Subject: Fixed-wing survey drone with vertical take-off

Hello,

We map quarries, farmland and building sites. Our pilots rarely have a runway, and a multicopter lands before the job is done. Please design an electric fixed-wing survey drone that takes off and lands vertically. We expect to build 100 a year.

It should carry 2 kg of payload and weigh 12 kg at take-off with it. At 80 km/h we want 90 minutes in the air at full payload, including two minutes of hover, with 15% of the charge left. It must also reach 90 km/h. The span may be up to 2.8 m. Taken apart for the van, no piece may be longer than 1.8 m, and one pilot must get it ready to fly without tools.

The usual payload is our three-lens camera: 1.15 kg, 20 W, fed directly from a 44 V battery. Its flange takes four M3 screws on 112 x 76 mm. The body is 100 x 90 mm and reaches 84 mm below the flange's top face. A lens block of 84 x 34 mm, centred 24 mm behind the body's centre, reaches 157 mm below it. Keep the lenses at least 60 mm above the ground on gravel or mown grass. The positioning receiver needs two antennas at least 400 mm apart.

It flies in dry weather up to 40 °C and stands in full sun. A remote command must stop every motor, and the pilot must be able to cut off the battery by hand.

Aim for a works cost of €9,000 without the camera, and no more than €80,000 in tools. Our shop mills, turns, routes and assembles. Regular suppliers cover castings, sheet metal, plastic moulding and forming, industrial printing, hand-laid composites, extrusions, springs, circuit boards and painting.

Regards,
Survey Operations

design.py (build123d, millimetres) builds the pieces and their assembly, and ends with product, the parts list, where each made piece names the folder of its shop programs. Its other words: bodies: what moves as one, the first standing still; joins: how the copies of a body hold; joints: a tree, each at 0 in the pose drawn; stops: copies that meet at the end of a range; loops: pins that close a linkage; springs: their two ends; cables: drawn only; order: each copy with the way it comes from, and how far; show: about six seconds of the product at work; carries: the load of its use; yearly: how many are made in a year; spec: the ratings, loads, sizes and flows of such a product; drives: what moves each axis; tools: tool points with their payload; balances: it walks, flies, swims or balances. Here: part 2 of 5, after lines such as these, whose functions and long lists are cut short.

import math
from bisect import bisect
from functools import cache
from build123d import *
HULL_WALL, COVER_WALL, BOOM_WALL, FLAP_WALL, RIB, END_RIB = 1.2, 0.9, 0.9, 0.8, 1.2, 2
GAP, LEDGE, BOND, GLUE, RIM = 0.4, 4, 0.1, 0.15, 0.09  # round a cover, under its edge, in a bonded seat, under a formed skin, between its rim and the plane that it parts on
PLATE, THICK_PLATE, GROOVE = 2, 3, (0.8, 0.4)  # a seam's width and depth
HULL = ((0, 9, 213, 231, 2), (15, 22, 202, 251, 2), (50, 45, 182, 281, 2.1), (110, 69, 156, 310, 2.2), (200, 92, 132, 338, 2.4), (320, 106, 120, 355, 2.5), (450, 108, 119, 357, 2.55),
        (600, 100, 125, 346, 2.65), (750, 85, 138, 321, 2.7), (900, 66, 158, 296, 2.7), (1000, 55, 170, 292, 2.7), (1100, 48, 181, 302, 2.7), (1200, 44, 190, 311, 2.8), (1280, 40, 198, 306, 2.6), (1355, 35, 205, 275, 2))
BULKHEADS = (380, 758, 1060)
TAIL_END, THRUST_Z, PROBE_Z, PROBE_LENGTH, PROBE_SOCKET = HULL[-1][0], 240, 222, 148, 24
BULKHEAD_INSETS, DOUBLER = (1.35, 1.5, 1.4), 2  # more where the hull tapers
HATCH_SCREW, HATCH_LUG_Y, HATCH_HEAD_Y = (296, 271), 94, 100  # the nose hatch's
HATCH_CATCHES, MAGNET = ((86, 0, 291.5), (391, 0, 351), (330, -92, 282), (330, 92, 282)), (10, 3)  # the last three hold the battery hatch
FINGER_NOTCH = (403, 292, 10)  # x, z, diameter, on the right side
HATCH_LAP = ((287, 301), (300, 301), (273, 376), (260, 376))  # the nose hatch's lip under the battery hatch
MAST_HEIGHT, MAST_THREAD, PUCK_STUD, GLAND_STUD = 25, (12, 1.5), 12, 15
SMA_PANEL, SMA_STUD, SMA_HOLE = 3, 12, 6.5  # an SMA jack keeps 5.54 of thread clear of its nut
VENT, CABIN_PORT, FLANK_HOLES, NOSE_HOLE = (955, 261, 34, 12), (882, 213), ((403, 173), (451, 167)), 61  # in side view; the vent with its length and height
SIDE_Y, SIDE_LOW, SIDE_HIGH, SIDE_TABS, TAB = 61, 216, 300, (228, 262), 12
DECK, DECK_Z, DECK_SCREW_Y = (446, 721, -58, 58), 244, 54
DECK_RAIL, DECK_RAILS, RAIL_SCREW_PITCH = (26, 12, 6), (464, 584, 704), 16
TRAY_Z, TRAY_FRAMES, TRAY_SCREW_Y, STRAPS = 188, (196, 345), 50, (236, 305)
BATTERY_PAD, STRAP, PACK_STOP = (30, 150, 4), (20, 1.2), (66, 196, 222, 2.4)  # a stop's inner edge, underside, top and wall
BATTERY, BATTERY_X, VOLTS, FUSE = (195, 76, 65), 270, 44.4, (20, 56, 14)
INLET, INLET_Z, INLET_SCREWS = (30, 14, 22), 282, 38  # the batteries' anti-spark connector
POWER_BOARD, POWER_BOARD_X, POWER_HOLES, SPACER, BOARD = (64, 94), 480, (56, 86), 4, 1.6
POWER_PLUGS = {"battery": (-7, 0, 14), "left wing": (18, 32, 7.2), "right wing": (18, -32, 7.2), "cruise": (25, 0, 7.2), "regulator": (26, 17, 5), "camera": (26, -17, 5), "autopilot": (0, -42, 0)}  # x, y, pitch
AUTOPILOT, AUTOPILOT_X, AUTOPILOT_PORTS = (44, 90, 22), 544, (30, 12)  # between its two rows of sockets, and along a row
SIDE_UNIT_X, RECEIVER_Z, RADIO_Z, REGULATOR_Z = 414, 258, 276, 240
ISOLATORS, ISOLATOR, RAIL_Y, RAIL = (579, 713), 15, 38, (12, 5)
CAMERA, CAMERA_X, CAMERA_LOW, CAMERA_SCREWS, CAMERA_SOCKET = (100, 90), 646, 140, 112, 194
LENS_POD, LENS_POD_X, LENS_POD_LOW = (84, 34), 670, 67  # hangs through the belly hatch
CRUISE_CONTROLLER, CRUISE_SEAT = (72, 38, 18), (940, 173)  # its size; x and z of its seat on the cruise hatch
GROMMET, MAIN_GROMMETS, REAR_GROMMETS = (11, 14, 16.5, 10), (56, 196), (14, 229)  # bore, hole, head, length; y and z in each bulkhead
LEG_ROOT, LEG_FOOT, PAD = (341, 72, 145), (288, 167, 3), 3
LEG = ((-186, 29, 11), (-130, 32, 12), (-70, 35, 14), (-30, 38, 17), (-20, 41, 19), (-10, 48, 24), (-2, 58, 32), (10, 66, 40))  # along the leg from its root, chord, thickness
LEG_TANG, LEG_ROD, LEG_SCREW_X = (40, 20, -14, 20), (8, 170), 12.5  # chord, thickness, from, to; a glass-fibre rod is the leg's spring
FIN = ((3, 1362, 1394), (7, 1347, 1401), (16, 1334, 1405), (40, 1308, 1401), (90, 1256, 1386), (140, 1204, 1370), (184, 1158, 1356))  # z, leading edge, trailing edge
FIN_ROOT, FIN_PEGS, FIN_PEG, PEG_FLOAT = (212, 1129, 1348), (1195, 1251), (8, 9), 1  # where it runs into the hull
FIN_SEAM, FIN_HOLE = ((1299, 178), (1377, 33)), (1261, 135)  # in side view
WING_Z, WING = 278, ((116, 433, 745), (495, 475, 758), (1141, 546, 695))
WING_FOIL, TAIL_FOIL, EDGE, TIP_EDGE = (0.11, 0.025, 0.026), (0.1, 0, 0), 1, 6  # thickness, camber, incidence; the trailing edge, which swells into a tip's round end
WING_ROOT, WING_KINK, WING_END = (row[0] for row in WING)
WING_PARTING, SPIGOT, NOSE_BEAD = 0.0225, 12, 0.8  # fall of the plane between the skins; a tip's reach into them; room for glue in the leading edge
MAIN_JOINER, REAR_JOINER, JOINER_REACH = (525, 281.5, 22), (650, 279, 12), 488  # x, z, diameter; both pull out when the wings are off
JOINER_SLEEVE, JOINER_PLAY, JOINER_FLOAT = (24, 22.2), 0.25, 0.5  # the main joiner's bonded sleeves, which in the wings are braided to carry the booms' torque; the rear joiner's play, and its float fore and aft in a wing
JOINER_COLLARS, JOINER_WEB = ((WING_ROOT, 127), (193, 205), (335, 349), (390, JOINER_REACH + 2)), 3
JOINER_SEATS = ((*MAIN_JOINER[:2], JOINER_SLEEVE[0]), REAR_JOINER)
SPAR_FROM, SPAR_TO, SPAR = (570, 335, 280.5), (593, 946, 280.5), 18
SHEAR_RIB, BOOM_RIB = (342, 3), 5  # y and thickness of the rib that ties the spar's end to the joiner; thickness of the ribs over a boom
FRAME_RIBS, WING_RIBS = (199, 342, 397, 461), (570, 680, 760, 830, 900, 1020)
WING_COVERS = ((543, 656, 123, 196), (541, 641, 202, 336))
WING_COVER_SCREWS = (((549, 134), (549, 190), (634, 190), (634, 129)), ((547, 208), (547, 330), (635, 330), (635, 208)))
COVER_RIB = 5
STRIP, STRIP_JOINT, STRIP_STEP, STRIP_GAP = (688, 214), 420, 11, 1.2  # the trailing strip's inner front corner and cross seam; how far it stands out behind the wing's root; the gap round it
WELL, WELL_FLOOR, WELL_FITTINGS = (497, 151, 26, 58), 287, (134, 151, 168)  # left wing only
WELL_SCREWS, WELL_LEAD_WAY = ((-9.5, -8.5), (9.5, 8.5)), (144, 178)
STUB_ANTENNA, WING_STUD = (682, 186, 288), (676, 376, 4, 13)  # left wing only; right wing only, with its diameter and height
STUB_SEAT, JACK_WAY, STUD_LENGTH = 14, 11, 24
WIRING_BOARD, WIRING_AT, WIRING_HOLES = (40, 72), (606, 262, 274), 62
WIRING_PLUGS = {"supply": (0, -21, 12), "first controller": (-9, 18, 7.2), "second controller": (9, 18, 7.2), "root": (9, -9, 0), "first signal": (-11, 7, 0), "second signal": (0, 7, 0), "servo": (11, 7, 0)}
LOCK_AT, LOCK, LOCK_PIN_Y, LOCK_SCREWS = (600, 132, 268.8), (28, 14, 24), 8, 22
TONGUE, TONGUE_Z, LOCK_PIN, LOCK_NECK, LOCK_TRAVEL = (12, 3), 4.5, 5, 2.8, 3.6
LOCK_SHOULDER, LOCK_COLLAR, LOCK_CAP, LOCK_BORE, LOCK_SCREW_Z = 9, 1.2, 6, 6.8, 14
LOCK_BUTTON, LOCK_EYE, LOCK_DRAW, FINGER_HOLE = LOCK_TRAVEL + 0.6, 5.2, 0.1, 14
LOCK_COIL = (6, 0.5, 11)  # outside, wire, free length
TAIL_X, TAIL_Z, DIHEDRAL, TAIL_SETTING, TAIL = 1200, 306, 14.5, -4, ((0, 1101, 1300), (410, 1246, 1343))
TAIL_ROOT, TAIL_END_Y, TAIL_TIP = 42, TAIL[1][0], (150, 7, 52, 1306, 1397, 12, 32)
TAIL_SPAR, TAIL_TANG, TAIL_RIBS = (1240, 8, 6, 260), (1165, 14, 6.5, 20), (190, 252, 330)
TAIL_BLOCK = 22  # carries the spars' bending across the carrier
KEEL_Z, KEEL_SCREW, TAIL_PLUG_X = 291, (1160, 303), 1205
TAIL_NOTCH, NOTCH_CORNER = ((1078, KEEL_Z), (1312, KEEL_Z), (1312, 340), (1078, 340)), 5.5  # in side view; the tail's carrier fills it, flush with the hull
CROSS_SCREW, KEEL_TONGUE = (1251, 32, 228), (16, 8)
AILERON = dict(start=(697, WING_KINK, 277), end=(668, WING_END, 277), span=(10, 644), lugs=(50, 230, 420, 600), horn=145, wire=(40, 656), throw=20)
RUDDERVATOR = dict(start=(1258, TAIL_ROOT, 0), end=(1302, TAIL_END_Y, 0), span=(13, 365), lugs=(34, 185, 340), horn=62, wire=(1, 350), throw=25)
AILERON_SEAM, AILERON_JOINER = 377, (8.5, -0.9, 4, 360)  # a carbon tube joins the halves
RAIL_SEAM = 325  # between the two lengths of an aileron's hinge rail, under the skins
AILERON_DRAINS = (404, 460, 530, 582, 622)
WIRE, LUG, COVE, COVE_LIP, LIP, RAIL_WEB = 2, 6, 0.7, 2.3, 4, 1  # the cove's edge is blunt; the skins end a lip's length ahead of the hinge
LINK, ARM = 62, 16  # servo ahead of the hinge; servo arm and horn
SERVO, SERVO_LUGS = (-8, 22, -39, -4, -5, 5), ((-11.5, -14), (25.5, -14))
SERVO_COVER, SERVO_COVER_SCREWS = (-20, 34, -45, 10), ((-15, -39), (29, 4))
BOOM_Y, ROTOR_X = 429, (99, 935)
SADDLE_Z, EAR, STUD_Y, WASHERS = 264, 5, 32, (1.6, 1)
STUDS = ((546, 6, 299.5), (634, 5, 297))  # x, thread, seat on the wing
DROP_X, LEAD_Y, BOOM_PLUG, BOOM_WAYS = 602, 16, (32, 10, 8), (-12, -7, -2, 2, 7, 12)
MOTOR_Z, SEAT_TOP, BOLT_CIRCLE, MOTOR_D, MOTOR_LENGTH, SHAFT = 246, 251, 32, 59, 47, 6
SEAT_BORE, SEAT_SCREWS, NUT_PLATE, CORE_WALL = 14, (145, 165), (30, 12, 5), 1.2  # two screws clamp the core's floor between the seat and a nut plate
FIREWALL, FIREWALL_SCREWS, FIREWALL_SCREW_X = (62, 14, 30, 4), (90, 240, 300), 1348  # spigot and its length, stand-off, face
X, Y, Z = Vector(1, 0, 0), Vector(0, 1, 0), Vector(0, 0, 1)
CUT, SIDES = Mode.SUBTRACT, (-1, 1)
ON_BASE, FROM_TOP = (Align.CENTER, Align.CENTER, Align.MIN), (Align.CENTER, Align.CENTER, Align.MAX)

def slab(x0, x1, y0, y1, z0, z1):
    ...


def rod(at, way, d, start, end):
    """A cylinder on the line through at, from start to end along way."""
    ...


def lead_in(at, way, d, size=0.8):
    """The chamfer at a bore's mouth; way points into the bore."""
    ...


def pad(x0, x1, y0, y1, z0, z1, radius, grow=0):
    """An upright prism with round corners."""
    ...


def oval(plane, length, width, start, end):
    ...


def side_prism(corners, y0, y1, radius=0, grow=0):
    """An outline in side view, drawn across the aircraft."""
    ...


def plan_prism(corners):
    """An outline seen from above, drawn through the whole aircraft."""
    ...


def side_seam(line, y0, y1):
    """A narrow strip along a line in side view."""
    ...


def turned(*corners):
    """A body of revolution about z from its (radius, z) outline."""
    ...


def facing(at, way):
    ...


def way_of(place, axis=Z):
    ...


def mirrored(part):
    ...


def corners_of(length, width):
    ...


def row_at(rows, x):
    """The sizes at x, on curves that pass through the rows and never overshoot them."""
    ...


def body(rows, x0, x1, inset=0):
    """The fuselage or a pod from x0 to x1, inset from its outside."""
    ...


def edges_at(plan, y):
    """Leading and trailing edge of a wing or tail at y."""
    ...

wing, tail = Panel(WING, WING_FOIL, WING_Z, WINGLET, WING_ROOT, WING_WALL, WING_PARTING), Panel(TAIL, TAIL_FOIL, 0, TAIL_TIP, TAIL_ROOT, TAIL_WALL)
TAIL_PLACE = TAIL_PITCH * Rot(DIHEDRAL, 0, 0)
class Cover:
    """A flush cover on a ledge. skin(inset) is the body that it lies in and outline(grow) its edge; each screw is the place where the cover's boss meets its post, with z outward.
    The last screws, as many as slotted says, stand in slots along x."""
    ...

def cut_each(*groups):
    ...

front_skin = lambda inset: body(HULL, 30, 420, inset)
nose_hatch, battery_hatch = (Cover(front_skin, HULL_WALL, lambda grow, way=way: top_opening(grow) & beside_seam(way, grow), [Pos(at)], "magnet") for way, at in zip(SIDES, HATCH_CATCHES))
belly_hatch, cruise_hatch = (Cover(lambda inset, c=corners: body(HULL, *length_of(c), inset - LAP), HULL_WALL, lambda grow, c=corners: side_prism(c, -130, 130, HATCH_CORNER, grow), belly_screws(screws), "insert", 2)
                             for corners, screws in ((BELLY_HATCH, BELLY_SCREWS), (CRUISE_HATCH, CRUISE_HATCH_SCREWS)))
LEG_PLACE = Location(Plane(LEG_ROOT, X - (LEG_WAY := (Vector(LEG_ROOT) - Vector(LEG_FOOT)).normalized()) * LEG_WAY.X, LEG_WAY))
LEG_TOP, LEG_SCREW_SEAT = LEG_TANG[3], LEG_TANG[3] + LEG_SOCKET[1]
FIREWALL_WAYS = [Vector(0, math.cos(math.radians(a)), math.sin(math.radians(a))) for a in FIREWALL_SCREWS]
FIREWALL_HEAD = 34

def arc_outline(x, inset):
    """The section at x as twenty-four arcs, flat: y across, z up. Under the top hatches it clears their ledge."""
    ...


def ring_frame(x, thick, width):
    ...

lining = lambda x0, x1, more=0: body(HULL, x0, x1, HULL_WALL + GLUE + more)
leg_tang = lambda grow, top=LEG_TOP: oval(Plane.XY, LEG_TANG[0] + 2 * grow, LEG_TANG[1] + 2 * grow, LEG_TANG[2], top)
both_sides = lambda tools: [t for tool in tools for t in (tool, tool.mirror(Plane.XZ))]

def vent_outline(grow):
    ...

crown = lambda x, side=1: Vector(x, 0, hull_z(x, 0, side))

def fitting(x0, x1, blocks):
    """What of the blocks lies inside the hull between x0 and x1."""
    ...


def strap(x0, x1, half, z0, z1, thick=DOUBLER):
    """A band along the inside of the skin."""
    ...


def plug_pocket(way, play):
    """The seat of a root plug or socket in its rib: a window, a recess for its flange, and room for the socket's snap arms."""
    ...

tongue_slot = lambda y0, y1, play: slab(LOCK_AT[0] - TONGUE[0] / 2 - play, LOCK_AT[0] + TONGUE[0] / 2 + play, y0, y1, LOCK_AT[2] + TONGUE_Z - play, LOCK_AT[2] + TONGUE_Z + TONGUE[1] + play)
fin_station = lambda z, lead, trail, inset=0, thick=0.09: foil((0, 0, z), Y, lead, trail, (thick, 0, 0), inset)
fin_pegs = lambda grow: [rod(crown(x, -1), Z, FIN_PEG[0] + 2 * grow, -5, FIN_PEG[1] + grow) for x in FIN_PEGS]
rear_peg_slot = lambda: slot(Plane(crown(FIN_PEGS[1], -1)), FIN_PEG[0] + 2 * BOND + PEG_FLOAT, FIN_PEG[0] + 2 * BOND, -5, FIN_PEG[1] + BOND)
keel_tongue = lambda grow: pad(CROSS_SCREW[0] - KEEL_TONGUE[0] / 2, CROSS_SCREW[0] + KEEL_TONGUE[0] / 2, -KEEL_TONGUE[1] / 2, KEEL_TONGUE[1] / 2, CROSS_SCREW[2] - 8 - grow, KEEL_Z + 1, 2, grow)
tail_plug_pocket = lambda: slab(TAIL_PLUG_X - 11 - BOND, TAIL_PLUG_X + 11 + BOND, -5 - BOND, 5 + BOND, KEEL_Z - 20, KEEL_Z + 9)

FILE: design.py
def make_tail_seat():
    """A deck for the tail's carrier, on a ring that leads down to the cross screw and the fin's pegs."""
    (x, head, z), x0, x1 = CROSS_SCREW, KEEL_SCREW[0] - 14, CROSS_SCREW[0] + 30
    blocks = [slab(x0, x1, -50, 50, KEEL_Z - END_RIB, KEEL_Z), strap(x0, x1, 50, KEEL_Z - 9, KEEL_Z - 1, RIB), ring_frame(x, 3, 7) & slab(x0, x1, -60, 60, 100, KEEL_Z - 1),
              slab(x - 11, x + 11, -7, 7, KEEL_Z - 9, KEEL_Z - 1), slab(TAIL_PLUG_X - 13, TAIL_PLUG_X + 13, -7, 7, KEEL_Z - 9, KEEL_Z - 1), rod((KEEL_SCREW[0], 0, KEEL_Z), Z, 10, -13, -1),
              rod((x, 0, z), -Y, 10, KEEL_TONGUE[1] / 2, 60), rod((x, 0, z), -Y, 18, head - 2, 60), strap(FIN_PEGS[0] - 12, FIN_PEGS[1] + 12, 10, 150, z - 10), *fin_pegs(2.5)]
    with BuildPart() as seat:
        add(fitting(x0 - 3, x1 + 3, blocks))
        cut_each([fin_pegs(BOND)[0], rear_peg_slot(), tail_plug_pocket(), keel_tongue(BOND) & slab(0, 1400, -9, 9, z + 20, 300)])
        add([rod((x, 0, z), -Y, 4.4, 0, 60), rod((x, 0, z), -Y, 14, head, 60), rod((KEEL_SCREW[0], 0, KEEL_Z), Z, 5, -11, 1)], mode=CUT)
    return seat.part


def make_firewall_ring():
    start = TAIL_END - FIREWALL[1] - 1
    with BuildPart() as ring:
        add(lining(start, TAIL_END))
        add(rod((TAIL_END, 0, THRUST_Z), X, FIREWALL[0] + 2 * BOND, -FIREWALL[1] - 2, 1), mode=CUT)
        add([rod((FIREWALL_SCREW_X, 0, THRUST_Z), way, d, r, 50) for way in FIREWALL_WAYS for d, r in ((3.4, 28), (6.2, FIREWALL_HEAD))], mode=CUT)
    return ring.part


def hatch_lugs():
    """Lugs that hang inside the sill, with the seats of their inserts."""
    (x, z), lean = HATCH_SCREW, 24
    outline = ((x - 6, z - 6), (x + 6, z - 6), (x + 6, z + 6), (x + 6 - lean, 326), (x - 6 - lean, 326), (x - 6, z + 6))
    return [side_prism(outline, s * (HATCH_LUG_Y - 7), s * HATCH_LUG_Y) for s in SIDES], [rod((x, 0, z), Y, 4, -HATCH_LUG_Y - 1, HATCH_LUG_Y + 1)]


def make_nose_hatch():
    with BuildPart() as lip:
        add(side_prism(HATCH_LAP, -130, 130))
        add(front_skin(HULL_WALL / 2), mode=Mode.INTERSECT)
        cut_each([front_skin(HULL_WALL + 1.5)], [battery_hatch.outline(1.5) - front_skin(HULL_WALL + 0.3)])
    with BuildPart() as hatch:
        add(nose_hatch.lid(*hatch_lugs()))
        add(lip.part)
    return hatch.part


def make_battery_hatch():
    """Lifts off its three magnets by hand, so that the batteries' plug is pulled without a tool."""
    lugs = [tool for x, y, z in HATCH_CATCHES[2:] for tool in (rod((x, y, z), Z, battery_hatch.boss, 0, 10), slab(x - 4, x + 4, y, y * 1.3, z + 5, z + 10))]
    x, z, d = FINGER_NOTCH
    return battery_hatch.lid(lugs, [*(rod(at, Z, battery_hatch.pilot, -1, MAGNET[1]) for at in HATCH_CATCHES[2:]), rod((x, 0, z), Y, d, 80, 130)])


lens_pod = lambda z0, z1, grow=0: Pos(LENS_POD_X - CAMERA_X, 0) * pad(-LENS_POD[0] / 2, LENS_POD[0] / 2, -LENS_POD[1] / 2, LENS_POD[1] / 2, z0, z1, 9, grow)


def make_belly_hatch():
    return belly_hatch.lid(holes=[Pos(CAMERA_X, 0) * lens_pod(60, 200, 2)])


def make_cruise_hatch():
    """Carries the cruise controller on two rails, so that it drops out with the cover."""
    (x, z), half = CRUISE_SEAT, CRUISE_CONTROLLER[0] / 2
    return cruise_hatch.lid([slab(x - half, x + half, s * 10, s * 17, 140, z) for s in SIDES])


@cache
def make_right_vent_grille():
    """Bonded by its flange, from inside."""
    x, z, *_ = VENT
    across_hull = lambda grow: Solid.extrude(vent_outline(grow), Y * 80)
    with BuildPart() as grille:
        add(across_hull(3) & lining(x - 25, x + 25))
        add(across_hull(0) & body(HULL, x - 25, x + 25))
        cut_each([lining(x - 26, x + 26, 1.5)], [Location(Plane((x + a, 0, z), X, Y)) * pad(-3.5, 3.5, -3, 3, 0, 80, 1.5) for a in (-9, 0, 9)])
    return grille.part


def make_left_vent_grille():
    return mirrored(make_right_vent_grille())


@cache
def make_right_leg():
    """Its flare lies 0.2 off the hull, and its tang bears on the floor of the socket."""
    def station(z):
        chord, thick = row_at(LEG, z)
        return Wire([Edge.make_ellipse(chord / 2, thick / 2, Plane.XY.offset(z))])

    with BuildPart() as leg:
        add(Solid.make_loft([station(LEG[-1][0] + (LEG[0][0] - LEG[-1][0]) * (k / 16) ** 1.6) for k in range(16, -1, -1)]))
        cut_each([LEG_PLACE.inverse() * slab(200, 400, 100, 250, -40, PAD)], [LEG_PLACE.inverse() * body(HULL, 280, 400, -2 * BOND)])
        add(leg_tang(0))
        add([rod((0, 0, LEG_TOP), Z, LEG_ROD[0] + 2 * BOND, -LEG_ROD[1] - 0.5, 1), rod((LEG_SCREW_X, 0, LEG_TOP), Z, 6, -12, 1)], mode=CUT)
        add(rod((0, 0, 0), Z, 4, LEG[0][0], 0), mode=CUT)  # lets powder and glue out under the foot pad
    return leg.part


def make_left_leg():
    return mirrored(make_right_leg())


def make_fin():
    def station(z, inset=0):
        lead, trail = row_at((*FIN, FIN_ROOT), z)
        return fin_station(z, lead, trail, inset, 0.09 + 0.2 * max(1 - (z - low) / (FIN[-1][0] - low), 0) ** 12)

    low, high = FIN[0][0], FIN_ROOT[0]
    levels, hull = [low + (high - low) * (k / 26) ** 1.6 for k in range(27)], lambda gap: body(HULL, FIN_ROOT[1] - 20, TAIL_END + 5, -gap)
    with BuildPart() as room:
        add(Solid.make_loft([station(z, 1.3) for z in (FIN[3][0], high)], ruled=True))
        cut_each([hull(END_RIB)], [rod(crown(x, -1), Z, FIN_PEG[0] + 4, -10, 5) for x in FIN_PEGS])
    with BuildPart() as fin:
        add(Solid.make_loft([station(z) for z in levels]))
        add(side_seam(FIN_SEAM, -20, 20) - Solid.make_loft([station(z, GROOVE[1]) for z in levels[5:]]), mode=CUT)
        cut_each([hull(GLUE)], [room.part])
        add(fin_pegs(0))
        add([rod(crown(x, -1), Z, 5, -8, 1) for x in (1215, 1280)], mode=CUT)  # powder ways
        add(rod((FIN_HOLE[0], 0, FIN_HOLE[1]), Y, 4, -20, 20), mode=CUT)
    return fin.part


# ---------------------------------------------------------------- inner frame

def bulkhead(x, windows, slots, holes):
    with BuildPart() as plate:
        with BuildSketch():
            add(arc_outline(x, BULKHEAD_INSETS[BULKHEADS.index(x)]))
            for y, z, width, height in windows:
                with Locations((y, z)):
                    RectangleRounded(width, height, min(width, height, 36) / 3, mode=CUT)
            with Locations([(s * holes[0], holes[1]) for s in SIDES]):
                Circle(holes[2] / 2, mode=CUT)
            if slots:
                with Locations([(s * (SIDE_Y + PLATE / 2), z) for s in SIDES for z in SIDE_TABS]):
                    SlotCenterToCenter(TAB, PLATE + 2 * BOND, rotation=90, mode=CUT)
        extrude(amount=THICK_PLATE)
    return plate.part


def make_front_bulkhead():
    windows = [(0, 317, 100, 42), (0, INLET_Z, INLET[0] + 1, INLET[1] + 1), (0, 232, 104, 72), (0, 162, 100, 46), (-82, 238, 21, 84), (82, 238, 21, 84)]
    return bulkhead(BULKHEADS[0], windows, True, (INLET_SCREWS / 2, INLET_Z, 3.4))


def make_main_bulkhead():
    return bulkhead(BULKHEADS[1], [(0, 279, 88, 40), (0, 204, 80, 92)], True, (*MAIN_GROMMETS, GROMMET[1]))


def make_rear_bulkhead():
    return bulkhead(BULKHEADS[2], [(0, 256, 52, 24), (0, 204, 52, 22)], False, (*REAR_GROMMETS, GROMMET[1]))


RAIL_SCREW_Z = DECK_Z + PLATE + DECK_RAIL[2] / 2
RAIL_SCREWS = [x + s * RAIL_SCREW_PITCH / 2 for x in DECK_RAILS for s in SIDES]


def make_side_plate():
    front, rear = BULKHEADS[0] + THICK_PLATE / 2, BULKHEADS[1] - THICK_PLATE / 2
    with BuildPart() as plate:
        with BuildSketch():
            with BuildLine():
                Polyline((front, SIDE_LOW), (rear, SIDE_LOW), (rear, SIDE_HIGH - 24), (rear - 84, SIDE_HIGH), (front, SIDE_HIGH), close=True)
            make_face()
            with Locations([(x, z) for x in (front, rear) for z in SIDE_TABS]):
                Rectangle(2 * THICK_PLATE, TAB)
            with Locations([(x, z + s * (TAB / 2 + 1.5)) for x in (front, rear) for z in SIDE_TABS for s in SIDES]):
                Circle(1.5, mode=CUT)  # cutter reliefs at the tabs
            for (x, z, d), play in zip(JOINER_SEATS, (BOND, JOINER_FLOAT)):
                with Locations((x, z)):
                    Circle(d / 2 + play, mode=CUT)
            with Locations([(x, RAIL_SCREW_Z) for x in RAIL_SCREWS]):
                Circle(1.7, mode=CUT)
            with Locations((SIDE_UNIT_X, RECEIVER_Z)):
                RectangleRounded(30, 46, 8, mode=CUT)
            for x, width in ((476, 54), (566, 42), (614, 38), (684, 36)):
                with Locations((x, 278 if x < 660 else 275)):
                    RectangleRounded(width, 28 if x < 660 else 22, 6, mode=CUT)
            with Locations([(476 + 59 * k, 232) for k in range(5)]):
                RectangleRounded(50, 18, 6, mode=CUT)
        extrude(amount=PLATE)
    return plate.part


def make_deck_rail():
    """A short length of flat bar along x; y = 0 bears on the side plate and z = 0 on the deck."""
    _, width, thick = DECK_RAIL
    with BuildPart() as rail:
        Box(*DECK_RAIL, align=(Align.CENTER, Align.MIN, Align.MIN))
        add(rod((0, SIDE_Y - DECK_SCREW_Y, 0), Z, 3, -1, thick + 1), mode=CUT)
        add([rod((s * RAIL_SCREW_PITCH / 2, 0, thick / 2), Y, 3, -1, width + 1) for s in SIDES], mode=CUT)
    return rail.part


DECK_POSTS = [(x, s * DECK_SCREW_Y) for s in SIDES for x in DECK_RAILS]
POWER_POSTS = [(POWER_BOARD_X + x, y) for x, y in corners_of(*POWER_HOLES)]
ISOLATOR_POSTS = [(x, s * RAIL_Y) for s in SIDES for x in ISOLATORS]


def make_deck():
    """Power board, autopilot and camera hang under it, so that their sockets face the belly hatch."""
    with BuildPart() as deck:
        with BuildSketch():
            with Locations((sum(DECK[:2]) / 2, 0)):
                RectangleRounded(DECK[1] - DECK[0], DECK[3] - DECK[2], 8)
            with Locations([*DECK_POSTS, *POWER_POSTS, *ISOLATOR_POSTS]):
                Circle(1.7, mode=CUT)
            for x, length, width in ((POWER_BOARD_X, 44, 72), (AUTOPILOT_X, 52, 52), (CAMERA_X, 104, 84)):
                with Locations((x, 0)):
                    RectangleRounded(length, width, 6, mode=CUT)
        extrude(amount=PLATE)
    return deck.part


def make_payload_rail():
    middle = sum(ISOLATORS) / 2
    with BuildPart() as rail:
        Box(ISOLATORS[1] - ISOLATORS[0] + RAIL[0], *RAIL, align=ON_BASE)
        with Locations([(x - middle, 0, RAIL[1]) for x in ISOLATORS]):
            Hole(1.7)
        with Locations([(CAMERA_X + s * CAMERA_SCREWS / 2 - middle, 0, RAIL[1]) for s in SIDES]):
            Hole(1.5)
    return rail.part


TRAY_POSTS = [(x, s * TRAY_SCREW_Y) for x in TRAY_FRAMES for s in SIDES]


def make_battery_tray():
    """Its notches place the straps."""
    half = BATTERY[1] + 0.5
    edge = ((128, 34), (174, 60), (190, half + 3.5), (366, half + 3.5))
    with BuildPart() as tray:
        with BuildSketch() as outline:
            Polygon(*((x, -y) for x, y in edge), *edge[::-1], align=None)
            fillet(outline.vertices(), 10)
            with Locations([(x, s * (half + 6)) for x in STRAPS for s in SIDES]):
                RectangleRounded(STRAP[0] + 5, 12, 2, mode=CUT)
            with Locations([(BATTERY_X + s * 28, y) for s in SIDES for y in (-46, 0, 46)]):
                RectangleRounded(46, 30, 6, mode=CUT)
        extrude(amount=PLATE)
        with Locations([(x, y, PLATE) for x, y in TRAY_POSTS]):
            Hole(1.7)
    return tray.part


def make_power_board():
    with BuildPart() as board:
        with BuildSketch():
            Rectangle(*POWER_BOARD)
            with Locations(corners_of(*POWER_HOLES)):
                Circle(1.6, mode=CUT)
            x, y, pitch = POWER_PLUGS["battery"]
            with Locations([(x, y + s * pitch / 2) for s in SIDES]):  # the main leads are soldered through
                Circle(2.2, mode=CUT)
        extrude(amount=BOARD)
    return board.part


def firewall_outline():
    spigot, deep, high, face = FIREWALL
    r, flange, bore = spigot / 2, HULL[-1][1], SEAT_BORE / 2
    return [(r - 3, -deep), (r - 0.5, -deep), (r, -deep + 0.5), (r, 0), (flange, 0), (flange, 2), (r - 1, 12), (r - 1, high - 1), (r - 2, high), (bore, high), (bore, high - face), (r - 3, high - face)]


def make_firewall():
    """A cup about z; z = 0 lies on the tail cone's end, and the motor stands on its face."""
    r, high = FIREWALL[0] / 2, FIREWALL[2]
    with BuildPart() as cup:
        add(turned(*firewall_outline()))
        add([rod((x, y, 0), Z, 4.5, 0, high + 1) for x, y in MOTOR_BOLTS], mode=CUT)
        add([rod((x, y, 0), Z, FIREWALL_PORT, 0, high + 1) for x, y in FIREWALL_PORTS], mode=CUT)
        add([rod((0, 0, FIREWALL_SCREW_X - TAIL_END), (way.Y, way.Z, 0), 3, r - 5, r + 1) for way in FIREWALL_WAYS], mode=CUT)
    return cup.part


MOTOR_BOLTS = corners_of(BOLT_CIRCLE / math.sqrt(2), BOLT_CIRCLE / math.sqrt(2))
FIREWALL_PORT, FIREWALL_PORTS = 9, ((22, 0), (0, 22), (-22, 0), (0, -22))  # leads and cooling air


def mast_outline():
    bore = MAST_THREAD[0] / 2
    return [(bore, 0), (18, 0), (18, 2), (11, 8), (11, MAST_HEIGHT - 0.5), (10.5, MAST_HEIGHT), (bore, MAST_HEIGHT)]


def make_mast():
    return turned(*mast_outline())


# ---------------------------------------------------------------- control surfaces

class Flap:
    """A round-nosed control surface on a panel. Its own y runs along the hinge, and x aft."""

    def __init__(self, panel, start, end, span, lugs, horn, wire, throw):
        self.panel, self.span, self.lugs, self.horn, self.wire, self.throw = panel, span, lugs, horn, wire, throw
        along = (Vector(end) - Vector(start)).normalized()
        self.place = Location(Plane(start, along.cross(Z), Z))
        self.servo = self.place * Pos(-LINK, horn, 0)

    def sizes(self, y):
        """Nose radius, chord and height of the trailing edge."""
        at, aft, chord = (self.place * Pos(0, y)).position, way_of(self.place, X), 0
        for _ in range(4):
            edge = at + aft * chord
            chord = (edges_at(self.panel.plan, edge.Y)[1] - at.X) / aft.X
        return self.panel.height(at.X, at.Y, 1) - self.panel.height(at.X, at.Y), chord, self.panel.height(edge.X - 0.01, edge.Y) - at.Z

    def profile(self, y, inset):
        (r, chord, drop), (r1, chord1, drop1) = self.sizes(self.span[0]), self.sizes(self.span[1])
        f = (y - self.span[0]) / (self.span[1] - self.span[0])
        r, chord, drop = r + f * (r1 - r), chord + f * (chord1 - chord), drop + f * (drop1 - drop)
        used = 1 - (inset / (r - EDGE / 2) if inset else 0)
        point = lambda x, z: Vector(x, y, z)
        upper, lower = (point(chord * used, drop * used + s * EDGE / 2) for s in (1, -1))
        r -= inset
        return Wire([Edge.make_three_point_arc(point(0, -r), point(-r, 0), point(0, r)), Edge.make_line(point(0, r), upper), Edge.make_line(upper, lower), Edge.make_line(lower, point(0, -r))])

    def cove(self, grow=0):
        """The room that the surface swings in."""
        wires = []
        for y in (self.span[0] - 1 - grow, self.span[1] + 1 + grow):
            r = self.sizes(y)[0] + COVE + grow
            lip, point = Vector(-math.sqrt(r * r - (r - COVE_LIP) ** 2), 0, r - COVE_LIP), lambda x, z: Vector(x, y, z)
            corners = [point(lip.X, lip.Z), point(lip.X, 30), point(120, 30), point(120, -30), point(lip.X, -30), point(lip.X, -lip.Z)]
            wires.append(Wire([Edge.make_three_point_arc(corners[-1], point(-r, 0), corners[0]), *(Edge.make_line(a, b) for a, b in zip(corners, corners[1:]))]))
        return self.place * Solid.make_loft(wires, ruled=True)

    def lug_radius(self, y):
        return max(0.6 * self.sizes(y)[0], 2.6)

    def cove_with_lugs(self):
        lugs = []
        for y in self.lugs:
            r = self.lug_radius(y)
            root = [slab(-20, x, y - LUG / 2, y + LUG / 2, -z, z) for x, z in ((0, r - 0.3), (-r - 0.2, 31))]
            lugs.append(self.place * rod((0, y, 0), Y, 2 * r, -LUG / 2, LUG / 2).fuse(*root))
        return self.cove().cut(*lugs)

    def hinge_x(self, y):
        at, along = self.place.position, way_of(self.place, Y)
        return at.X + along.X / along.Y * (y - at.Y)

    def rail_x(self, y):
        """The front of the hinge rail."""
        return self.hinge_x(y) - self.panel.height(self.hinge_x(y), y, 1) + self.panel.height(self.hinge_x(y), y) - COVE - RAIL_WEB

    def rail(self):
        """The block behind the skins' edge from which the cove is cut."""
        return plan_prism([(x, y) for y, way in ((self.place.position.Y, 1), (self.panel.end, -1)) for x in (self.rail_x(y), self.hinge_x(y) + 6)[::way]])

    def wire_hole(self, d, start, end):
        return self.place * rod((0, 0, 0), Y, d, start, end)

    def surface(self, y0, y1, solid=(), holes=()):
        inside = [y for y in self.lugs if y0 < y < y1]
        with BuildPart() as room:
            add(Solid.make_loft([self.profile(y, FLAP_WALL) for y in (y0 + RIB, y1 - RIB)], ruled=True))
            add([slab(-20, self.lug_radius(y) + 2, y - LUG / 2 - 2.5, y + LUG / 2 + 2.5, -20, 20) for y in inside], mode=CUT)
            cut_each(solid, [slab(-20, 24, self.horn - 3, self.horn + 3, -20, 20)] * (y0 < self.horn < y1))
        with BuildPart() as surface:
            add(Solid.make_loft([self.profile(y, 0) for y in (y0, y1)], ruled=True))
            add(room.part, mode=CUT)
            add([slab(-20, self.lug_radius(y) + 0.8, y - LUG / 2 - 0.3, y + LUG / 2 + 0.3, -20, 20) for y in inside], mode=CUT)
            add(rod((0, 0, 0), Y, WIRE + 0.3, y0 - 1, y1 + 1), mode=CUT)
            cut_each(holes, [slab(HORN_FOOT[0] - BOND, HORN_FOOT[1] + BOND, self.horn - PLATE / 2 - BOND, self.horn + PLATE / 2 + BOND, -20, HORN_FOOT[2])] * (y0 < self.horn < y1))
            add([oval(Plane((self.sizes(y)[1] * 0.36, y, self.sizes(y)[2] * 0.36), X, Y), 8, self.sizes(y)[0] * 0.7, -2, 2) for y in (y0, y1) if y in self.span], mode=CUT)  # powder ways
        return surface.part

    def cover(self, skin):
        screws = [self.servo * Pos(x, y) for x, y in SERVO_COVER_SCREWS]
        screws = [facing((p.position.X, p.position.Y, self.panel.height(p.position.X, p.position.Y, -1) + 3.8), -Z) for p in screws]
        return Cover(skin, COVER_WALL, lambda grow: self.servo * pad(*SERVO_COVER, -25, -2, 5, grow), screws)

    def cover_window(self):
        return self.panel.window(-1, *SERVO_COVER, 5, place=self.servo)

    def servo_posts(self):
        """Each hangs from a wall that stands on the cover's ledge; the rear wall runs on to the rail."""
        (front, y), (rear, _) = SERVO_LUGS
        tools = [*(rod((x, y, 0), Z, 6, 1, 25) for x, y in SERVO_LUGS), slab(front - 6, front, y - 2, y + 2, 1, 25), slab(rear, rear + 6, y - 2, y + 2, 1, 25),
                 slab(front - 7, front - 5, y - 4, y + 4, -25, 25), slab(rear + 5, rear + 7, y - 4, y + 4, -25, 25), slab(rear + 6, LINK, y - RIB, y + RIB, -25, 25)]
        return [self.servo * tool for tool in tools]

    def servo_pilots(self):
        return [self.servo * rod((x, y, 0), Z, 1.7, 0, 6.3) for x, y in SERVO_LUGS]

    def arm_slot(self):
        return [self.servo * pad(-10, 10, -2.5, 2.5, -25, 0, 2)]


HORN_FOOT = (4, 20, 2)  # from, to and top of the horn's foot in the surface
aileron, ruddervator = Flap(wing, **AILERON), Flap(tail, **RUDDERVATOR)
aileron_cover = aileron.cover(lambda inset: wing.skin(570, 670, inset))
ruddervator_cover = ruddervator.cover(lambda inset: tail.skin(TAIL_ROOT + 5, 135, inset))

aileron_joiner = lambda d, more=0: rod((AILERON_JOINER[0], AILERON_SEAM, AILERON_JOINER[1]), Y, d, -AILERON_JOINER[3] / 2 - more, AILERON_JOINER[3] / 2 + more)


@cache
def aileron_half(y0, y1):
    x, z, d, length = AILERON_JOINER
    collars = [rod((x, AILERON_SEAM + k * length / 2, z), Y, d + 2 * wall, -reach, reach) for k, reach, wall in ((-1, 6, 3), (0, 24, 1.2), (1, 10, 1.2))]
    return aileron.surface(y0, y1, collars, [aileron_joiner(d + 2 * BOND, 0.5), *(rod((3, y, 0), Z, 4.5, -12, 0) for y in AILERON_DRAINS if y0 < y < y1)])


def make_right_inner_aileron():
    return aileron_half(aileron.span[0], AILERON_SEAM)


def make_right_outer_aileron():
    return aileron_half(AILERON_SEAM, aileron.span[1])


def make_left_inner_aileron():
    return mirrored(make_right_inner_aileron())


def make_left_outer_aileron():
    return mirrored(make_right_outer_aileron())


@cache
def make_right_ruddervator():
    return ruddervator.surface(*ruddervator.span)


def make_left_ruddervator():
    return mirrored(make_right_ruddervator())


def make_horn():
    """Flat: x aft, y up, with the hinge at the origin."""
    front, rear, top = HORN_FOOT
    with BuildPart() as horn:
        with BuildSketch() as outline:
            Polygon((front, top), (front, -9), (-4, -ARM + 3), (-4, -ARM - 4), (4, -ARM - 4), (7, -ARM + 4), (rear, -8), (rear, top), align=None)
            fillet([v for v in outline.vertices() if v.Y < 0], 2.5)
            with Locations((0, -ARM)):
                Circle(1.05, mode=CUT)
        extrude(amount=PLATE)
    return horn.part


def hinge_wire(flap):
    with BuildPart() as wire:
        Cylinder(WIRE / 2, flap.wire[1] - flap.wire[0], align=ON_BASE)
    return wire.part


def make_aileron_wire():
    return hinge_wire(aileron)


def make_ruddervator_wire():
    return hinge_wire(ruddervator)


# ---------------------------------------------------------------- wings

SPAR_WAY, SPAR_LENGTH = (Vector(SPAR_TO) - Vector(SPAR_FROM)).normalized(), round((Vector(SPAR_TO) - Vector(SPAR_FROM)).length)
spar_at = lambda y: Vector(SPAR_FROM) + SPAR_WAY * ((y - SPAR_FROM[1]) / SPAR_WAY.Y)
root_skin = lambda inset: wing.skin(WING_ROOT + 1, 350, inset)
wing_covers = [Cover(root_skin, COVER_WALL, lambda grow, box=box: pad(*box, WING_Z + 6, 320, 6, grow), [Pos(x, y, wing.height(x, y, 1) - 3.8) for x, y in screws]) for box, screws in zip(WING_COVERS, WING_COVER_SCREWS)]
WIRING_POSTS = [(WIRING_AT[0], WIRING_AT[1] + s * WIRING_HOLES / 2, WIRING_AT[2]) for s in SIDES]
LOCK_FACE = LOCK_AT[1] - LOCK_PIN_Y
LOCK_SCREW_PLACES = [facing((LOCK_AT[0] + s * LOCK_SCREWS / 2, WING_ROOT + 3, LOCK_AT[2] + LOCK_SCREW_Z), -Y) for s in SIDES]
WELL_POSTS = [(WELL[0] + x, WELL[1] + y, WELL_FLOOR) for x, y in WELL_SCREWS]
boom_plug_way = lambda play, z0, z1: slab(DROP_X - BOOM_PLUG[0] / 2 - play, DROP_X + BOOM_PLUG[0] / 2 + play, -BOOM_PLUG[1] / 2 - play, BOOM_PLUG[1] / 2 + play, z0, z1)
well = lambda z0, z1, grow=0: pad(WELL[0] - WELL[2] / 2, WELL[0] + WELL[2] / 2, WELL[1] - WELL[3] / 2, WELL[1] + WELL[3] / 2, z0, z1, 8, grow)


SADDLE = (STUDS[0][0] - 12, STUDS[1][0] + 12, BOOM_Y - STUD_Y - 10, BOOM_Y + STUD_Y + 10)
STRIP_END = aileron.place.position.Y + aileron.span[0]
WING_EDGE = (*((edges_at(WING, y)[1] - STRIP_STEP, y) for y in (WING_ROOT, STRIP[1])), STRIP, *((aileron.hinge_x(y) - LIP, y) for y in (STRIP_END, WING_END)))  # where the skins end


def frame_ribs():
    """The root frame's ribs; those over the boom are thick between the joiners."""
    tools = []
    for y in (*FRAME_RIBS, WING_KINK - RIB / 2):
        on_boom = abs(y - BOOM_Y) == STUD_Y
        posts = [(spar_at(y).X, SPAR + 3)] * (y > SPAR_FROM[1]) + [(x, d + 3) for x, z, d in JOINER_SEATS] * (y < JOINER_REACH) + [(x, 13) for x, *_ in STUDS] * on_boom
        plate = wing.rib(y, BOOM_RIB if on_boom else RIB, posts, STRIP[0])
        if on_boom:
            plate &= slab(400, 800, y - RIB / 2, y + RIB / 2, 240, 320) + slab(MAIN_JOINER[0], REAR_JOINER[0], y - BOOM_RIB, y + BOOM_RIB, 240, 320)
        tools.append(plate)
    return tools


def rear_joiner_way(play, y0, y1):
    """A short slot, so that the pitch of the two joiners needn't be exact."""
    with BuildPart() as way:
        with BuildSketch(Plane.XZ.offset(-y0)):
            with Locations(REAR_JOINER[:2]):
                SlotCenterToCenter(2 * JOINER_FLOAT, REAR_JOINER[2] + play)
        extrude(amount=y1 - y0, dir=Y)
    return way.part


def behind_skins(inset):
    """In plan, what lies behind the skins' edge, or so much further in: the room of the trailing strip."""
    (x0, y0), (x1, y1) = WING_EDGE[2:4]
    return plan_prism([(x0 + inset, y0 + inset), (800, y0 + inset), (800, y1 + 10), (x1 + inset, y1 + 10), (x1 + inset, y1)])


@cache
def wing_frame():
    """Bonded between the skins from the root to the boom. It takes the joiners, the spar's end, the boom's bolts and the covers."""
    (main_x, main_z, seat_d), (rear_x, rear_z, rear_d) = JOINER_SEATS
    (x0, y0), (x1, y1) = WING_EDGE[:2]
    spar_web = plan_prism([(spar_at(y).X + s * RIB, y) for y, s in ((SPAR_FROM[1], -1), (SPAR_FROM[1], 1), (WING_KINK + 1, 1), (WING_KINK + 1, -1))])
    with BuildPart() as blocks:
        add([slab(400, 800, WING_ROOT - 1, WING_ROOT + END_RIB, 250, 310), slab(main_x, rear_x, WING_ROOT - 1, LOCK_FACE, 250, 310), *frame_ribs()])  # the block hands the sleeve's torque to the rear joiner
        add([slab(main_x - JOINER_WEB / 2, main_x + JOINER_WEB / 2, WING_ROOT, WING_KINK + 1, 250, 310), spar_web, slab(main_x, spar_at(SHEAR_RIB[0]).X, *(SHEAR_RIB[0] + s * SHEAR_RIB[1] / 2 for s in SIDES), 250, 310)])
        add([tool for a, b in JOINER_COLLARS for tool in (rod((main_x, 0, main_z), Y, seat_d + 2.6, a, b), rear_joiner_way(3.2, a, b))])
        add([rod(SPAR_FROM, SPAR_WAY, SPAR + 3.6, -3, WING_KINK - SPAR_FROM[1] + 4), *(rod((x, BOOM_Y + s * STUD_Y, 0), Z, 13, 250, 310) for x, *_ in STUDS for s in SIDES)])
        add([behind_skins(-RAIL_WEB) & slab(600, 800, 0, 600, 250, 310), plan_prism([(x0 - 5, y0), (x0 + 1, y0), (x1 + 1, y1), (x1 - 5, y1)]) & slab(600, 800, 0, 600, 250, 310)])
        add([*(rod(p, Z, 6, -20, 0) for p in WIRING_POSTS), slab(WIRING_AT[0] - 2, WIRING_AT[0] + 2, FRAME_RIBS[0], FRAME_RIBS[1], 250, WIRING_AT[2] - 3.5)])
        add([tool for cover in wing_covers for tool in cover.frame()])
        cut_each([behind_skins(STRIP_GAP)], [plan_prism([(x0, y0 - 2), (800, y0 - 2), (800, y1 + 2), (x1, y1 + 2)])])
    with BuildPart() as saddle:
        add(pad(*SADDLE, SADDLE_Z, SADDLE_Z + 9, 10))
        cut_each([wing.lining(SADDLE[2] - 5, SADDLE[3] + 5, 1)], [pad(SADDLE[0] + 20, SADDLE[1] - 20, SADDLE[2] + 14, SADDLE[3] - 14, SADDLE_Z + 1.5, 280, 4)])
    with BuildPart() as frame:
        add(blocks.part)
        add(wing.lining(WING_ROOT, WING_KINK), mode=Mode.INTERSECT)
        cut_each(*(tools for cover in wing_covers for tools in cover.opening()))
        add([saddle.part, *(rod((x, BOOM_Y - STUD_Y, seat), Z, 12, -6, 0) for x, d, seat in STUDS)])
        add([rod((main_x, 0, main_z), Y, seat_d + 2 * BOND, 100, JOINER_REACH + 0.5), rear_joiner_way(JOINER_PLAY, 100, JOINER_REACH + 0.5), rod(SPAR_FROM, SPAR_WAY, SPAR + 2 * BOND, 0, SPAR_LENGTH)], mode=CUT)
        add([slab(main_x - JOINER_WEB, main_x + JOINER_WEB, a, b, main_z - seat_d / 2 - 0.3, main_z + seat_d / 2 + 0.3) for (_, a), (b, _) in zip(JOINER_COLLARS, JOINER_COLLARS[1:])], mode=CUT)
        add([lead_in((main_x, WING_ROOT, main_z), Y, seat_d + 2 * BOND), *(lead_in((rear_x, y, rear_z), Y, rear_d + JOINER_PLAY) for y, _ in JOINER_COLLARS)], mode=CUT)
        add([*(rod((x, JOINER_REACH, z), Y, d - 6, -1, 10) for x, z, d in JOINER_SEATS), rod(SPAR_FROM, SPAR_WAY, SPAR - 6, -4, 1)], mode=CUT)  # powder ways at the ends of the bores
        add([tool for x, d, seat in STUDS for tool in (rod((x, BOOM_Y - STUD_Y, 0), Z, d + 2 + BOND, 250, 310), rod((x, BOOM_Y + STUD_Y, SADDLE_Z), Z, d + 1, -1, 13))], mode=CUT)
        add([*plug_pocket(1, BOND), tongue_slot(WING_ROOT - 1, LOCK_FACE + 1, 0.3), *(rod(p, Z, 1.7, -5.5, 1) for p in WIRING_POSTS)], mode=CUT)
        add([rod(p.position, Y, d, -5, end) for p in LOCK_SCREW_PLACES for d, end in ((3.4, 6), (6.2, 0))], mode=CUT)
        add([Pos(0, BOOM_Y - LEAD_Y) * boom_plug_way(2, 255, 275), oval(Plane((482, WING_ROOT, 281), X, Y), 56, 17, -1, 3)], mode=CUT)
    return frame.part


STUD_PLACE = Pos(*WING_STUD[:2], wing.height(*WING_STUD[:2], 1) + WING_STUD[3] - STUD_LENGTH)


def make_right_wing_frame():
    """With the post of the upright stud."""
    x, y, d, _ = WING_STUD
    with BuildPart() as frame:
        add(wing_frame())
        add((rod((x, y, 0), Z, d + 3, 250, 310) + slab(x, STRIP[0] + 2.5, y - d / 2, y + d / 2, 250, 310)) & wing.lining(y - 10, y + 10, 0.05))
        add(STUD_PLACE * rod((0, 0, 0), Z, d + BOND, 0, STUD_LENGTH), mode=CUT)
    return frame.part


def make_left_wing_frame():
    """With the service well and the seat of the telemetry antenna."""
    x, y, z = STUB_ANTENNA
    ties = [slab(WELL[0], MAIN_JOINER[0], WELL[1] - 8, WELL[1] + 8, MAIN_JOINER[1] + 13, 310), slab(x - 6, x + 6, y, FRAME_RIBS[0], z - 7, 310)]
    with BuildPart() as frame:
        add(wing_frame())
        add([tool & wing.lining(WING_ROOT + 1, 230, 0.05) for tool in (well(WELL_FLOOR - 1.5, 310, 2), *ties)] + [rod(STUB_ANTENNA, Z, STUB_SEAT, -SMA_PANEL - 2.5, 0)])
        add([well(WELL_FLOOR, 310, BOND), well(WELL_FLOOR - 3, 300, -4), rod(STUB_ANTENNA, Z, SMA_HOLE, -10, 1)], mode=CUT)
        add([Pos(STUB_ANTENNA) * Pos(0, 0, -SMA_PANEL - 3) * nut(1, 8.3, 3), rod(STUB_ANTENNA, Z, JACK_WAY, -25, -SMA_PANEL - 2.5)], mode=CUT)  # the jack's hexagon, and its way in from below
        add(slab(MAIN_JOINER[0] - 3, MAIN_JOINER[0] + 3, *WELL_LEAD_WAY, 250, MAIN_JOINER[1]), mode=CUT)
        add([rod(p, Z, 5.5, -6.5, 0) for p in WELL_POSTS])
        add([rod(p, Z, 1.7, -5.5, 1) for p in WELL_POSTS], mode=CUT)
        mirror(about=Plane.XZ, mode=Mode.REPLACE)
    return frame.part


def wing_openings(hand, side):
    """The windows and holes of the right (1) or left (-1) wing's upper (1) or lower (-1) skin, drawn as a right one."""
    if side < 0:
        return [aileron.cover_window(), wing.window(-1, *SADDLE, 10, 0.3)], [(*LOCK_AT[:2], FINGER_HOLE), *[(*STUB_ANTENNA[:2], JACK_WAY)] * (hand < 0)]
    covers, seats = [wing.window(1, *box, 6) for box in WING_COVERS], [(x, BOOM_Y - STUD_Y, 12.5) for x, *_ in STUDS]
    if hand > 0:
        return covers, [*seats, (*WING_STUD[:2], WING_STUD[2] + 0.5)]
    return [*covers, wing.window(1, *(WELL[k] + s * WELL[k + 2] / 2 for k in (0, 1) for s in SIDES), 8, 0.3)], [*seats, (*STUB_ANTENNA[:2], STUB_SEAT + 0.5)]


def make_right_upper_wing_skin():
    return wing.pierced(1, WING_EDGE, *wing_openings(1, 1))


def make_right_lower_wing_skin():
    return wing.pierced(-1, WING_EDGE, *wing_openings(1, -1))


def make_left_upper_wing_skin():
    return mirrored(wing.pierced(1, WING_EDGE, *wing_openings(-1, 1)))


def make_left_lower_wing_skin():
    return mirrored(wing.pierced(-1, WING_EDGE, *wing_openings(-1, -1)))


def make_wing_rib(k):
    y = WING_RIBS[k]
    spar = spar_at(y - PLATE / 2)
    return wing.plate_rib(y, aileron.rail_x(y) - 0.5, (spar.X, spar.Z, SPAR) if y < SPAR_TO[1] else None)


def hinge_rail(y0, y1, cover=None):
    """Closes the wing ahead of the aileron and carries its lugs; the inner length also holds the servo."""
    with BuildPart() as rail:
        add([aileron.rail(), *([*cover.frame(), *aileron.servo_posts()] if cover else [])])
        add(aileron.place * slab(-120, 20, y0, y1, -30, 30), mode=Mode.INTERSECT)
        add(wing.lining(WING_KINK, WING_END), mode=Mode.INTERSECT)
        cut_each([aileron.cove_with_lugs()], [aileron.wire_hole(WIRE + 2 * BOND, 0, 700)], *([*cover.opening(), aileron.servo_pilots()] if cover else []))
    return rail.part


@cache
def make_right_inner_hinge_rail():
    return hinge_rail(aileron.span[0], RAIL_SEAM - BOND, aileron_cover)


@cache
def make_right_outer_hinge_rail():
    return hinge_rail(RAIL_SEAM + BOND, aileron.span[1])


@cache
def make_right_trailing_strip():
    y0, y1 = STRIP[1], STRIP_END + 6
    with BuildPart() as room:
        add(wing.skin(y0, STRIP_END - 3, FLAP_WALL) & behind_skins(STRIP_GAP + RAIL_WEB))
        add(slab(600, 800, STRIP_JOINT - RIB, STRIP_JOINT + RIB, 250, 310), mode=CUT)
    with BuildPart() as strip:
        add(wing.skin(y0, y1) & behind_skins(STRIP_GAP))
        cut_each([aileron.cove()], [room.part], [slab(600, 745, STRIP_JOINT - GROOVE[0] / 2, STRIP_JOINT + GROOVE[0] / 2, 250, 310) - wing.skin(STRIP_JOINT - 5, STRIP_JOINT + 5, GROOVE[1])])
        add([oval(Plane((x + 16, y, wing.height(x + 16, y)), X, Y), 20, 6, -6, 6) for x, y in WING_EDGE[2:4]], mode=CUT)  # powder ways
    return strip.part


@cache
def make_right_winglet():
    return wing.tip_piece(aileron.rail_x(WING_END) - 1, [aileron.wire_hole(4.6, aileron.span[1], 700)], [aileron.wire_hole(WIRE + 2 * BOND, aileron.span[1], 720)])


def make_left_inner_hinge_rail():
    return mirrored(make_right_inner_hinge_rail())


def make_left_outer_hinge_rail():
    return mirrored(make_right_outer_hinge_rail())


def make_left_trailing_strip():
    return mirrored(make_right_trailing_strip())


def make_left_winglet():
    return mirrored(make_right_winglet())


def make_service_panel():
    with BuildPart() as panel:
        with BuildSketch():
            RectangleRounded(*WELL[2:], 8)
            with Locations([(0, y - WELL[1]) for y in WELL_FITTINGS]):
                Circle(4.1, mode=CUT)
            with Locations([(x, -y) for x, y in WELL_SCREWS]):
                Circle(1.2, mode=CUT)
        extrude(amount=PLATE)
    return panel.part


def make_wiring_board():
    with BuildPart() as board:
        with BuildSketch():
            Rectangle(*WIRING_BOARD)
            with Locations([(0, s * WIRING_HOLES / 2) for s in SIDES]):
                Circle(1.2, mode=CUT)
            for name, d in (("supply", 3.75), ("first controller", 3), ("second controller", 3)):  # the power leads are soldered through
                x, y, pitch = WIRING_PLUGS[name]
                with Locations([(x + s * pitch / 2, y) for s in SIDES]):
                    Circle(d / 2, mode=CUT)
        extrude(amount=BOARD)
    return board.part


def cover_ribs(screws):
    """Ribs under a wing cover, from screw to screw."""
    ribs, ends = [], [Vector(x, y, wing.height(x, y, 1) - COVER_RIB) for x, y in screws]
    for a, b in zip(ends, ends[1:]):
        way = (b - a).normalized()
        a, b, side = a + way * 5.6, b - way * 5.6, way.cross(Z) * RIB
        ribs.append(Solid.extrude(Face(Wire.make_polygon([p - side / 2 for p in (a, b, b + Z * 12, a + Z * 12)])), side))
    return ribs


@cache
def make_right_lock_cover():
    return wing_covers[0].lid(cover_ribs(WING_COVER_SCREWS[0]))


@cache
def make_right_wiring_cover():
    return wing_covers[1].lid(cover_ribs((*WING_COVER_SCREWS[1], WING_COVER_SCREWS[1][0])))


@cache
def make_right_aileron_servo_cover():
    return aileron_cover.lid(holes=aileron.arm_slot())


def make_left_lock_cover():
    return mirrored(make_right_lock_cover())


def make_left_wiring_cover():
    return mirrored(make_right_wiring_cover())


def make_left_aileron_servo_cover():
    return mirrored(make_right_aileron_servo_cover())


# The wing lock: the pin's land stands in the tongue's eye; pressed up from under the wing, its neck lets the tongue's slot pass.

def lock_blank():
    length, width, high = LOCK
    with BuildPart() as block:
        half = ((length / 2, 0), (length / 2, high - 3), (6, high))  # the roof slopes to clear the cover's ledge
        add(side_prism((*half, *((-x, z) for x, z in half[::-1])), -LOCK_PIN_Y, width - LOCK_PIN_Y))
        with BuildSketch(Plane.XZ):
            with Locations((0, TONGUE_Z + TONGUE[1] / 2)):
                SlotCenterToCenter(TONGUE[0], TONGUE[1] + 0.4)
        extrude(amount=width, both=True, mode=CUT)
    return block.part


def make_lock_body():
    _, width, high = LOCK
    with BuildPart() as block:
        add(lock_blank())
        add([rod((0, 0, 0), Z, d, z, high + 1) for d, z in ((LOCK_PIN, -1), (LOCK_BORE, LOCK_SHOULDER), (8, high - LOCK_CAP - 1))], mode=CUT)
        add([rod((s * LOCK_SCREWS / 2, 0, LOCK_SCREW_Z), Y, 3, -width, width) for s in SIDES], mode=CUT)
    return block.part


LOCK_SPRING_SEAT = LOCK_SHOULDER + LOCK_COLLAR
LOCK_SPRING = LOCK[2] - LOCK_CAP - LOCK_SPRING_SEAT


def lock_pin_outline():
    r, neck, top = LOCK_PIN / 2 - 0.03, LOCK_NECK / 2, LOCK[2] - LOCK_CAP - LOCK_TRAVEL
    return [(r - 0.4, -LOCK_BUTTON), (r, 0.4 - LOCK_BUTTON), (r, TONGUE_Z - LOCK_TRAVEL - 0.3), (neck, TONGUE_Z - LOCK_TRAVEL - 0.3), (neck, TONGUE_Z - 0.3), (r, TONGUE_Z - 0.3), (r, LOCK_SHOULDER), (3.3, LOCK_SHOULDER),
            (3.3, LOCK_SPRING_SEAT), (2.2, LOCK_SPRING_SEAT), (2.2, top - 0.4), (1.8, top)]


def make_lock_pin():
    outline = lock_pin_outline()
    return turned((0, outline[0][1]), *outline, (0, outline[-1][1]))


def make_lock_spring():
    return tube(LOCK_COIL[0], LOCK_COIL[0] - 2 * LOCK_COIL[1], LOCK_SPRING)


def make_lock_tongue():
    """Flat, with the pin at the origin; the head bears on the inside of the root rib. Its eye is set toward the head, which holds the wing home within 0.1."""
    half, head = TONGUE[0] / 2, WING_ROOT - 6 - LOCK_AT[1]
    with BuildPart() as tongue:
        with BuildSketch():
            Polygon((-13, head - 8), (13, head - 8), (13, head), (half, head), (half, 6), (half - 1, 8), (1 - half, 8), (-half, 6), (-half, head), (-13, head), align=None)
            with Locations((0, -LOCK_DRAW)):
                Circle(LOCK_EYE / 2, mode=CUT)
            Rectangle(LOCK_NECK + 0.4, 9, align=(Align.CENTER, Align.MIN), mode=CUT)
        extrude(amount=TONGUE[1])
    return tongue.part


# ---------------------------------------------------------------- tail

tail_tang = lambda grow, start=TAIL_ROOT - 1: slab(TAIL_TANG[0] - TAIL_TANG[1] / 2 - grow, TAIL_TANG[0] + TAIL_TANG[1] / 2 + grow, start, TAIL_ROOT + TAIL_TANG[3] + grow, -TAIL_TANG[2] / 2 - grow, TAIL_TANG[2] / 2 + grow)
tail_spar = lambda d, more=0: rod((TAIL_SPAR[0], 0, 0), Y, d, TAIL_SPAR[2] - more, TAIL_SPAR[3] + 2 * more)
TAIL_SCREW = facing((TAIL_TANG[0], TAIL_ROOT + 12, -5.5), -Z)
tail_lead_hole = lambda: oval(Plane((1208, TAIL_ROOT, 0), X, Y), 30, 9, -3, 3)
TAIL_EDGE = tuple((ruddervator.hinge_x(y) - LIP, y) for y in (TAIL_ROOT, TAIL_END_Y))  # where the skins end


def make_tail_carrier():
    """The middle of the V, grown out of the hull's crown."""
    right, (x0, _), (x1, _), spar_x = slab(1000, 1400, 0, 100, 250, 350), *TAIL_NOTCH[:2], TAIL_SPAR[0]
    crown_cap = lambda inset: body(HULL, x0 - 8, x1 + 8, inset) & side_prism(TAIL_NOTCH, -60, 60, NOTCH_CORNER, -inset)
    with BuildPart() as half_room:
        add(tail.skin(-12, TAIL_ROOT - END_RIB, FLAP_WALL + 0.2))
        add([slab(TAIL_TANG[0] - half, TAIL_TANG[0] + half, y, TAIL_ROOT, -20, 20) for half, y in ((RIB, -20), (TAIL_TANG[1] / 2 + 1, TAIL_ROOT - 7))], mode=CUT)
    with BuildPart() as room:
        add(both_sides([TAIL_PLACE * half_room.part & right]))
        add(crown_cap(HULL_WALL))
        add([slab(spar_x - TAIL_BLOCK / 2, spar_x + TAIL_BLOCK / 2, -50, 50, TAIL_Z - 3, 340), slab(spar_x - RIB, spar_x + RIB, -50, 50, 280, 340), slab(spar_x, CROSS_SCREW[0] + 10, -7, 7, 280, 340)], mode=CUT)
        add([rod((KEEL_SCREW[0], 0, 0), Z, 11, 280, 330), slab(TAIL_PLUG_X - 13, TAIL_PLUG_X + 13, -7, 7, KEEL_Z, KEEL_Z + 8)], mode=CUT)
    with BuildPart() as carrier:
        add(both_sides([TAIL_PLACE * tail.skin(-13, TAIL_ROOT) & right]))
        add([crown_cap(0), keel_tongue(0), *both_sides([TAIL_PLACE * tail_tang(0)])])
        add(room.part, mode=CUT)
        add(both_sides([TAIL_PLACE * tool for tool in (tail_spar(TAIL_SPAR[1] + 2 * BOND), tail_lead_hole(), rod(TAIL_SCREW.position, Z, 2.3, 0, 12), rod((spar_x + 32, TAIL_ROOT, 0), Y, 4, -5, 1))]), mode=CUT)
        add([pad(a, b, -half, half, KEEL_Z - 1, KEEL_Z + 1.6, 6) for a, b, half in ((x0 + 14, KEEL_SCREW[0] - 16, 14), (x1 - 44, x1 - 18, 10))], mode=CUT)  # powder ways
        add([tail_plug_pocket(), rod((CROSS_SCREW[0], 0, CROSS_SCREW[2]), Y, 5, -9, 9), *(rod((KEEL_SCREW[0], 0, 0), Z, d, z, 330) for d, z in ((4.4, 280), (8, KEEL_SCREW[1])))], mode=CUT)
    return carrier.part


@cache
def make_right_tail_frame():
    """Ribs, spar sleeve, servo seat and hinge rail; at both ends of the ruddervator it fills the trailing edge."""
    (x0, y0), (x1, y1), (start, end) = *TAIL_EDGE, ruddervator.span
    with BuildPart() as ends:
        add(tail.skin(y0, y1 - BOND) & plan_prism([(x0 + GAP, y0 - 1), (1400, y0 - 1), (1400, y1 + 1), (x1 + GAP, y1 + 1)]))
        add(ruddervator.place * slab(-20, 80, start - 1, end + 1, -20, 20), mode=CUT)
    with BuildPart() as frame:
        add([slab(1100, x0, y0 - 1, y0 + END_RIB, -20, 20), slab(TAIL_TANG[0] - 9, TAIL_TANG[0] + 9, 0, y0 + TAIL_TANG[3] + 2, -20, 20), tail_spar(TAIL_SPAR[1] + 2.2, 1), ruddervator.rail()])
        add([tail.rib(y, RIB, [(TAIL_SPAR[0], TAIL_SPAR[1] + 3)] * (y < TAIL_SPAR[3]), ruddervator.rail_x(y)) & slab(1100, ruddervator.hinge_x(y), 0, y1, -20, 20) for y in TAIL_RIBS])
        add([*ruddervator_cover.frame(), *ruddervator.servo_posts()])
        add(tail.lining(y0, y1 - BOND), mode=Mode.INTERSECT)
        cut_each([ruddervator.cove_with_lugs()], *ruddervator_cover.opening(), ruddervator.servo_pilots())
        add(ends.part)
        add([ruddervator.wire_hole(WIRE + 2 * BOND, -5, ruddervator.wire[1]), tail_spar(TAIL_SPAR[1] + 0.25, 2), tail_tang(BOND), tail_lead_hole()], mode=CUT)
        add([lead_in((TAIL_SPAR[0], y0, 0), Y, TAIL_SPAR[1] + 0.25, 0.5), rod(TAIL_SCREW.position, Z, 3.1, -1, 10.5), rod(TAIL_SCREW.position, Z, 6, -10, 0)], mode=CUT)
    return frame.part


def tail_openings(side):
    return ([ruddervator.cover_window()], [(*tuple(TAIL_SCREW.position)[:2], 6.5)]) if side < 0 else ([], [])


def make_right_upper_tail_skin():
    return tail.pierced(1, TAIL_EDGE, *tail_openings(1))


def make_right_lower_tail_skin():
    return tail.pierced(-1, TAIL_EDGE, *tail_openings(-1))


@cache
def make_right_tail_tip():
    return tail.tip_piece(ruddervator.rail_x(TAIL_END_Y - SPIGOT) - 1)
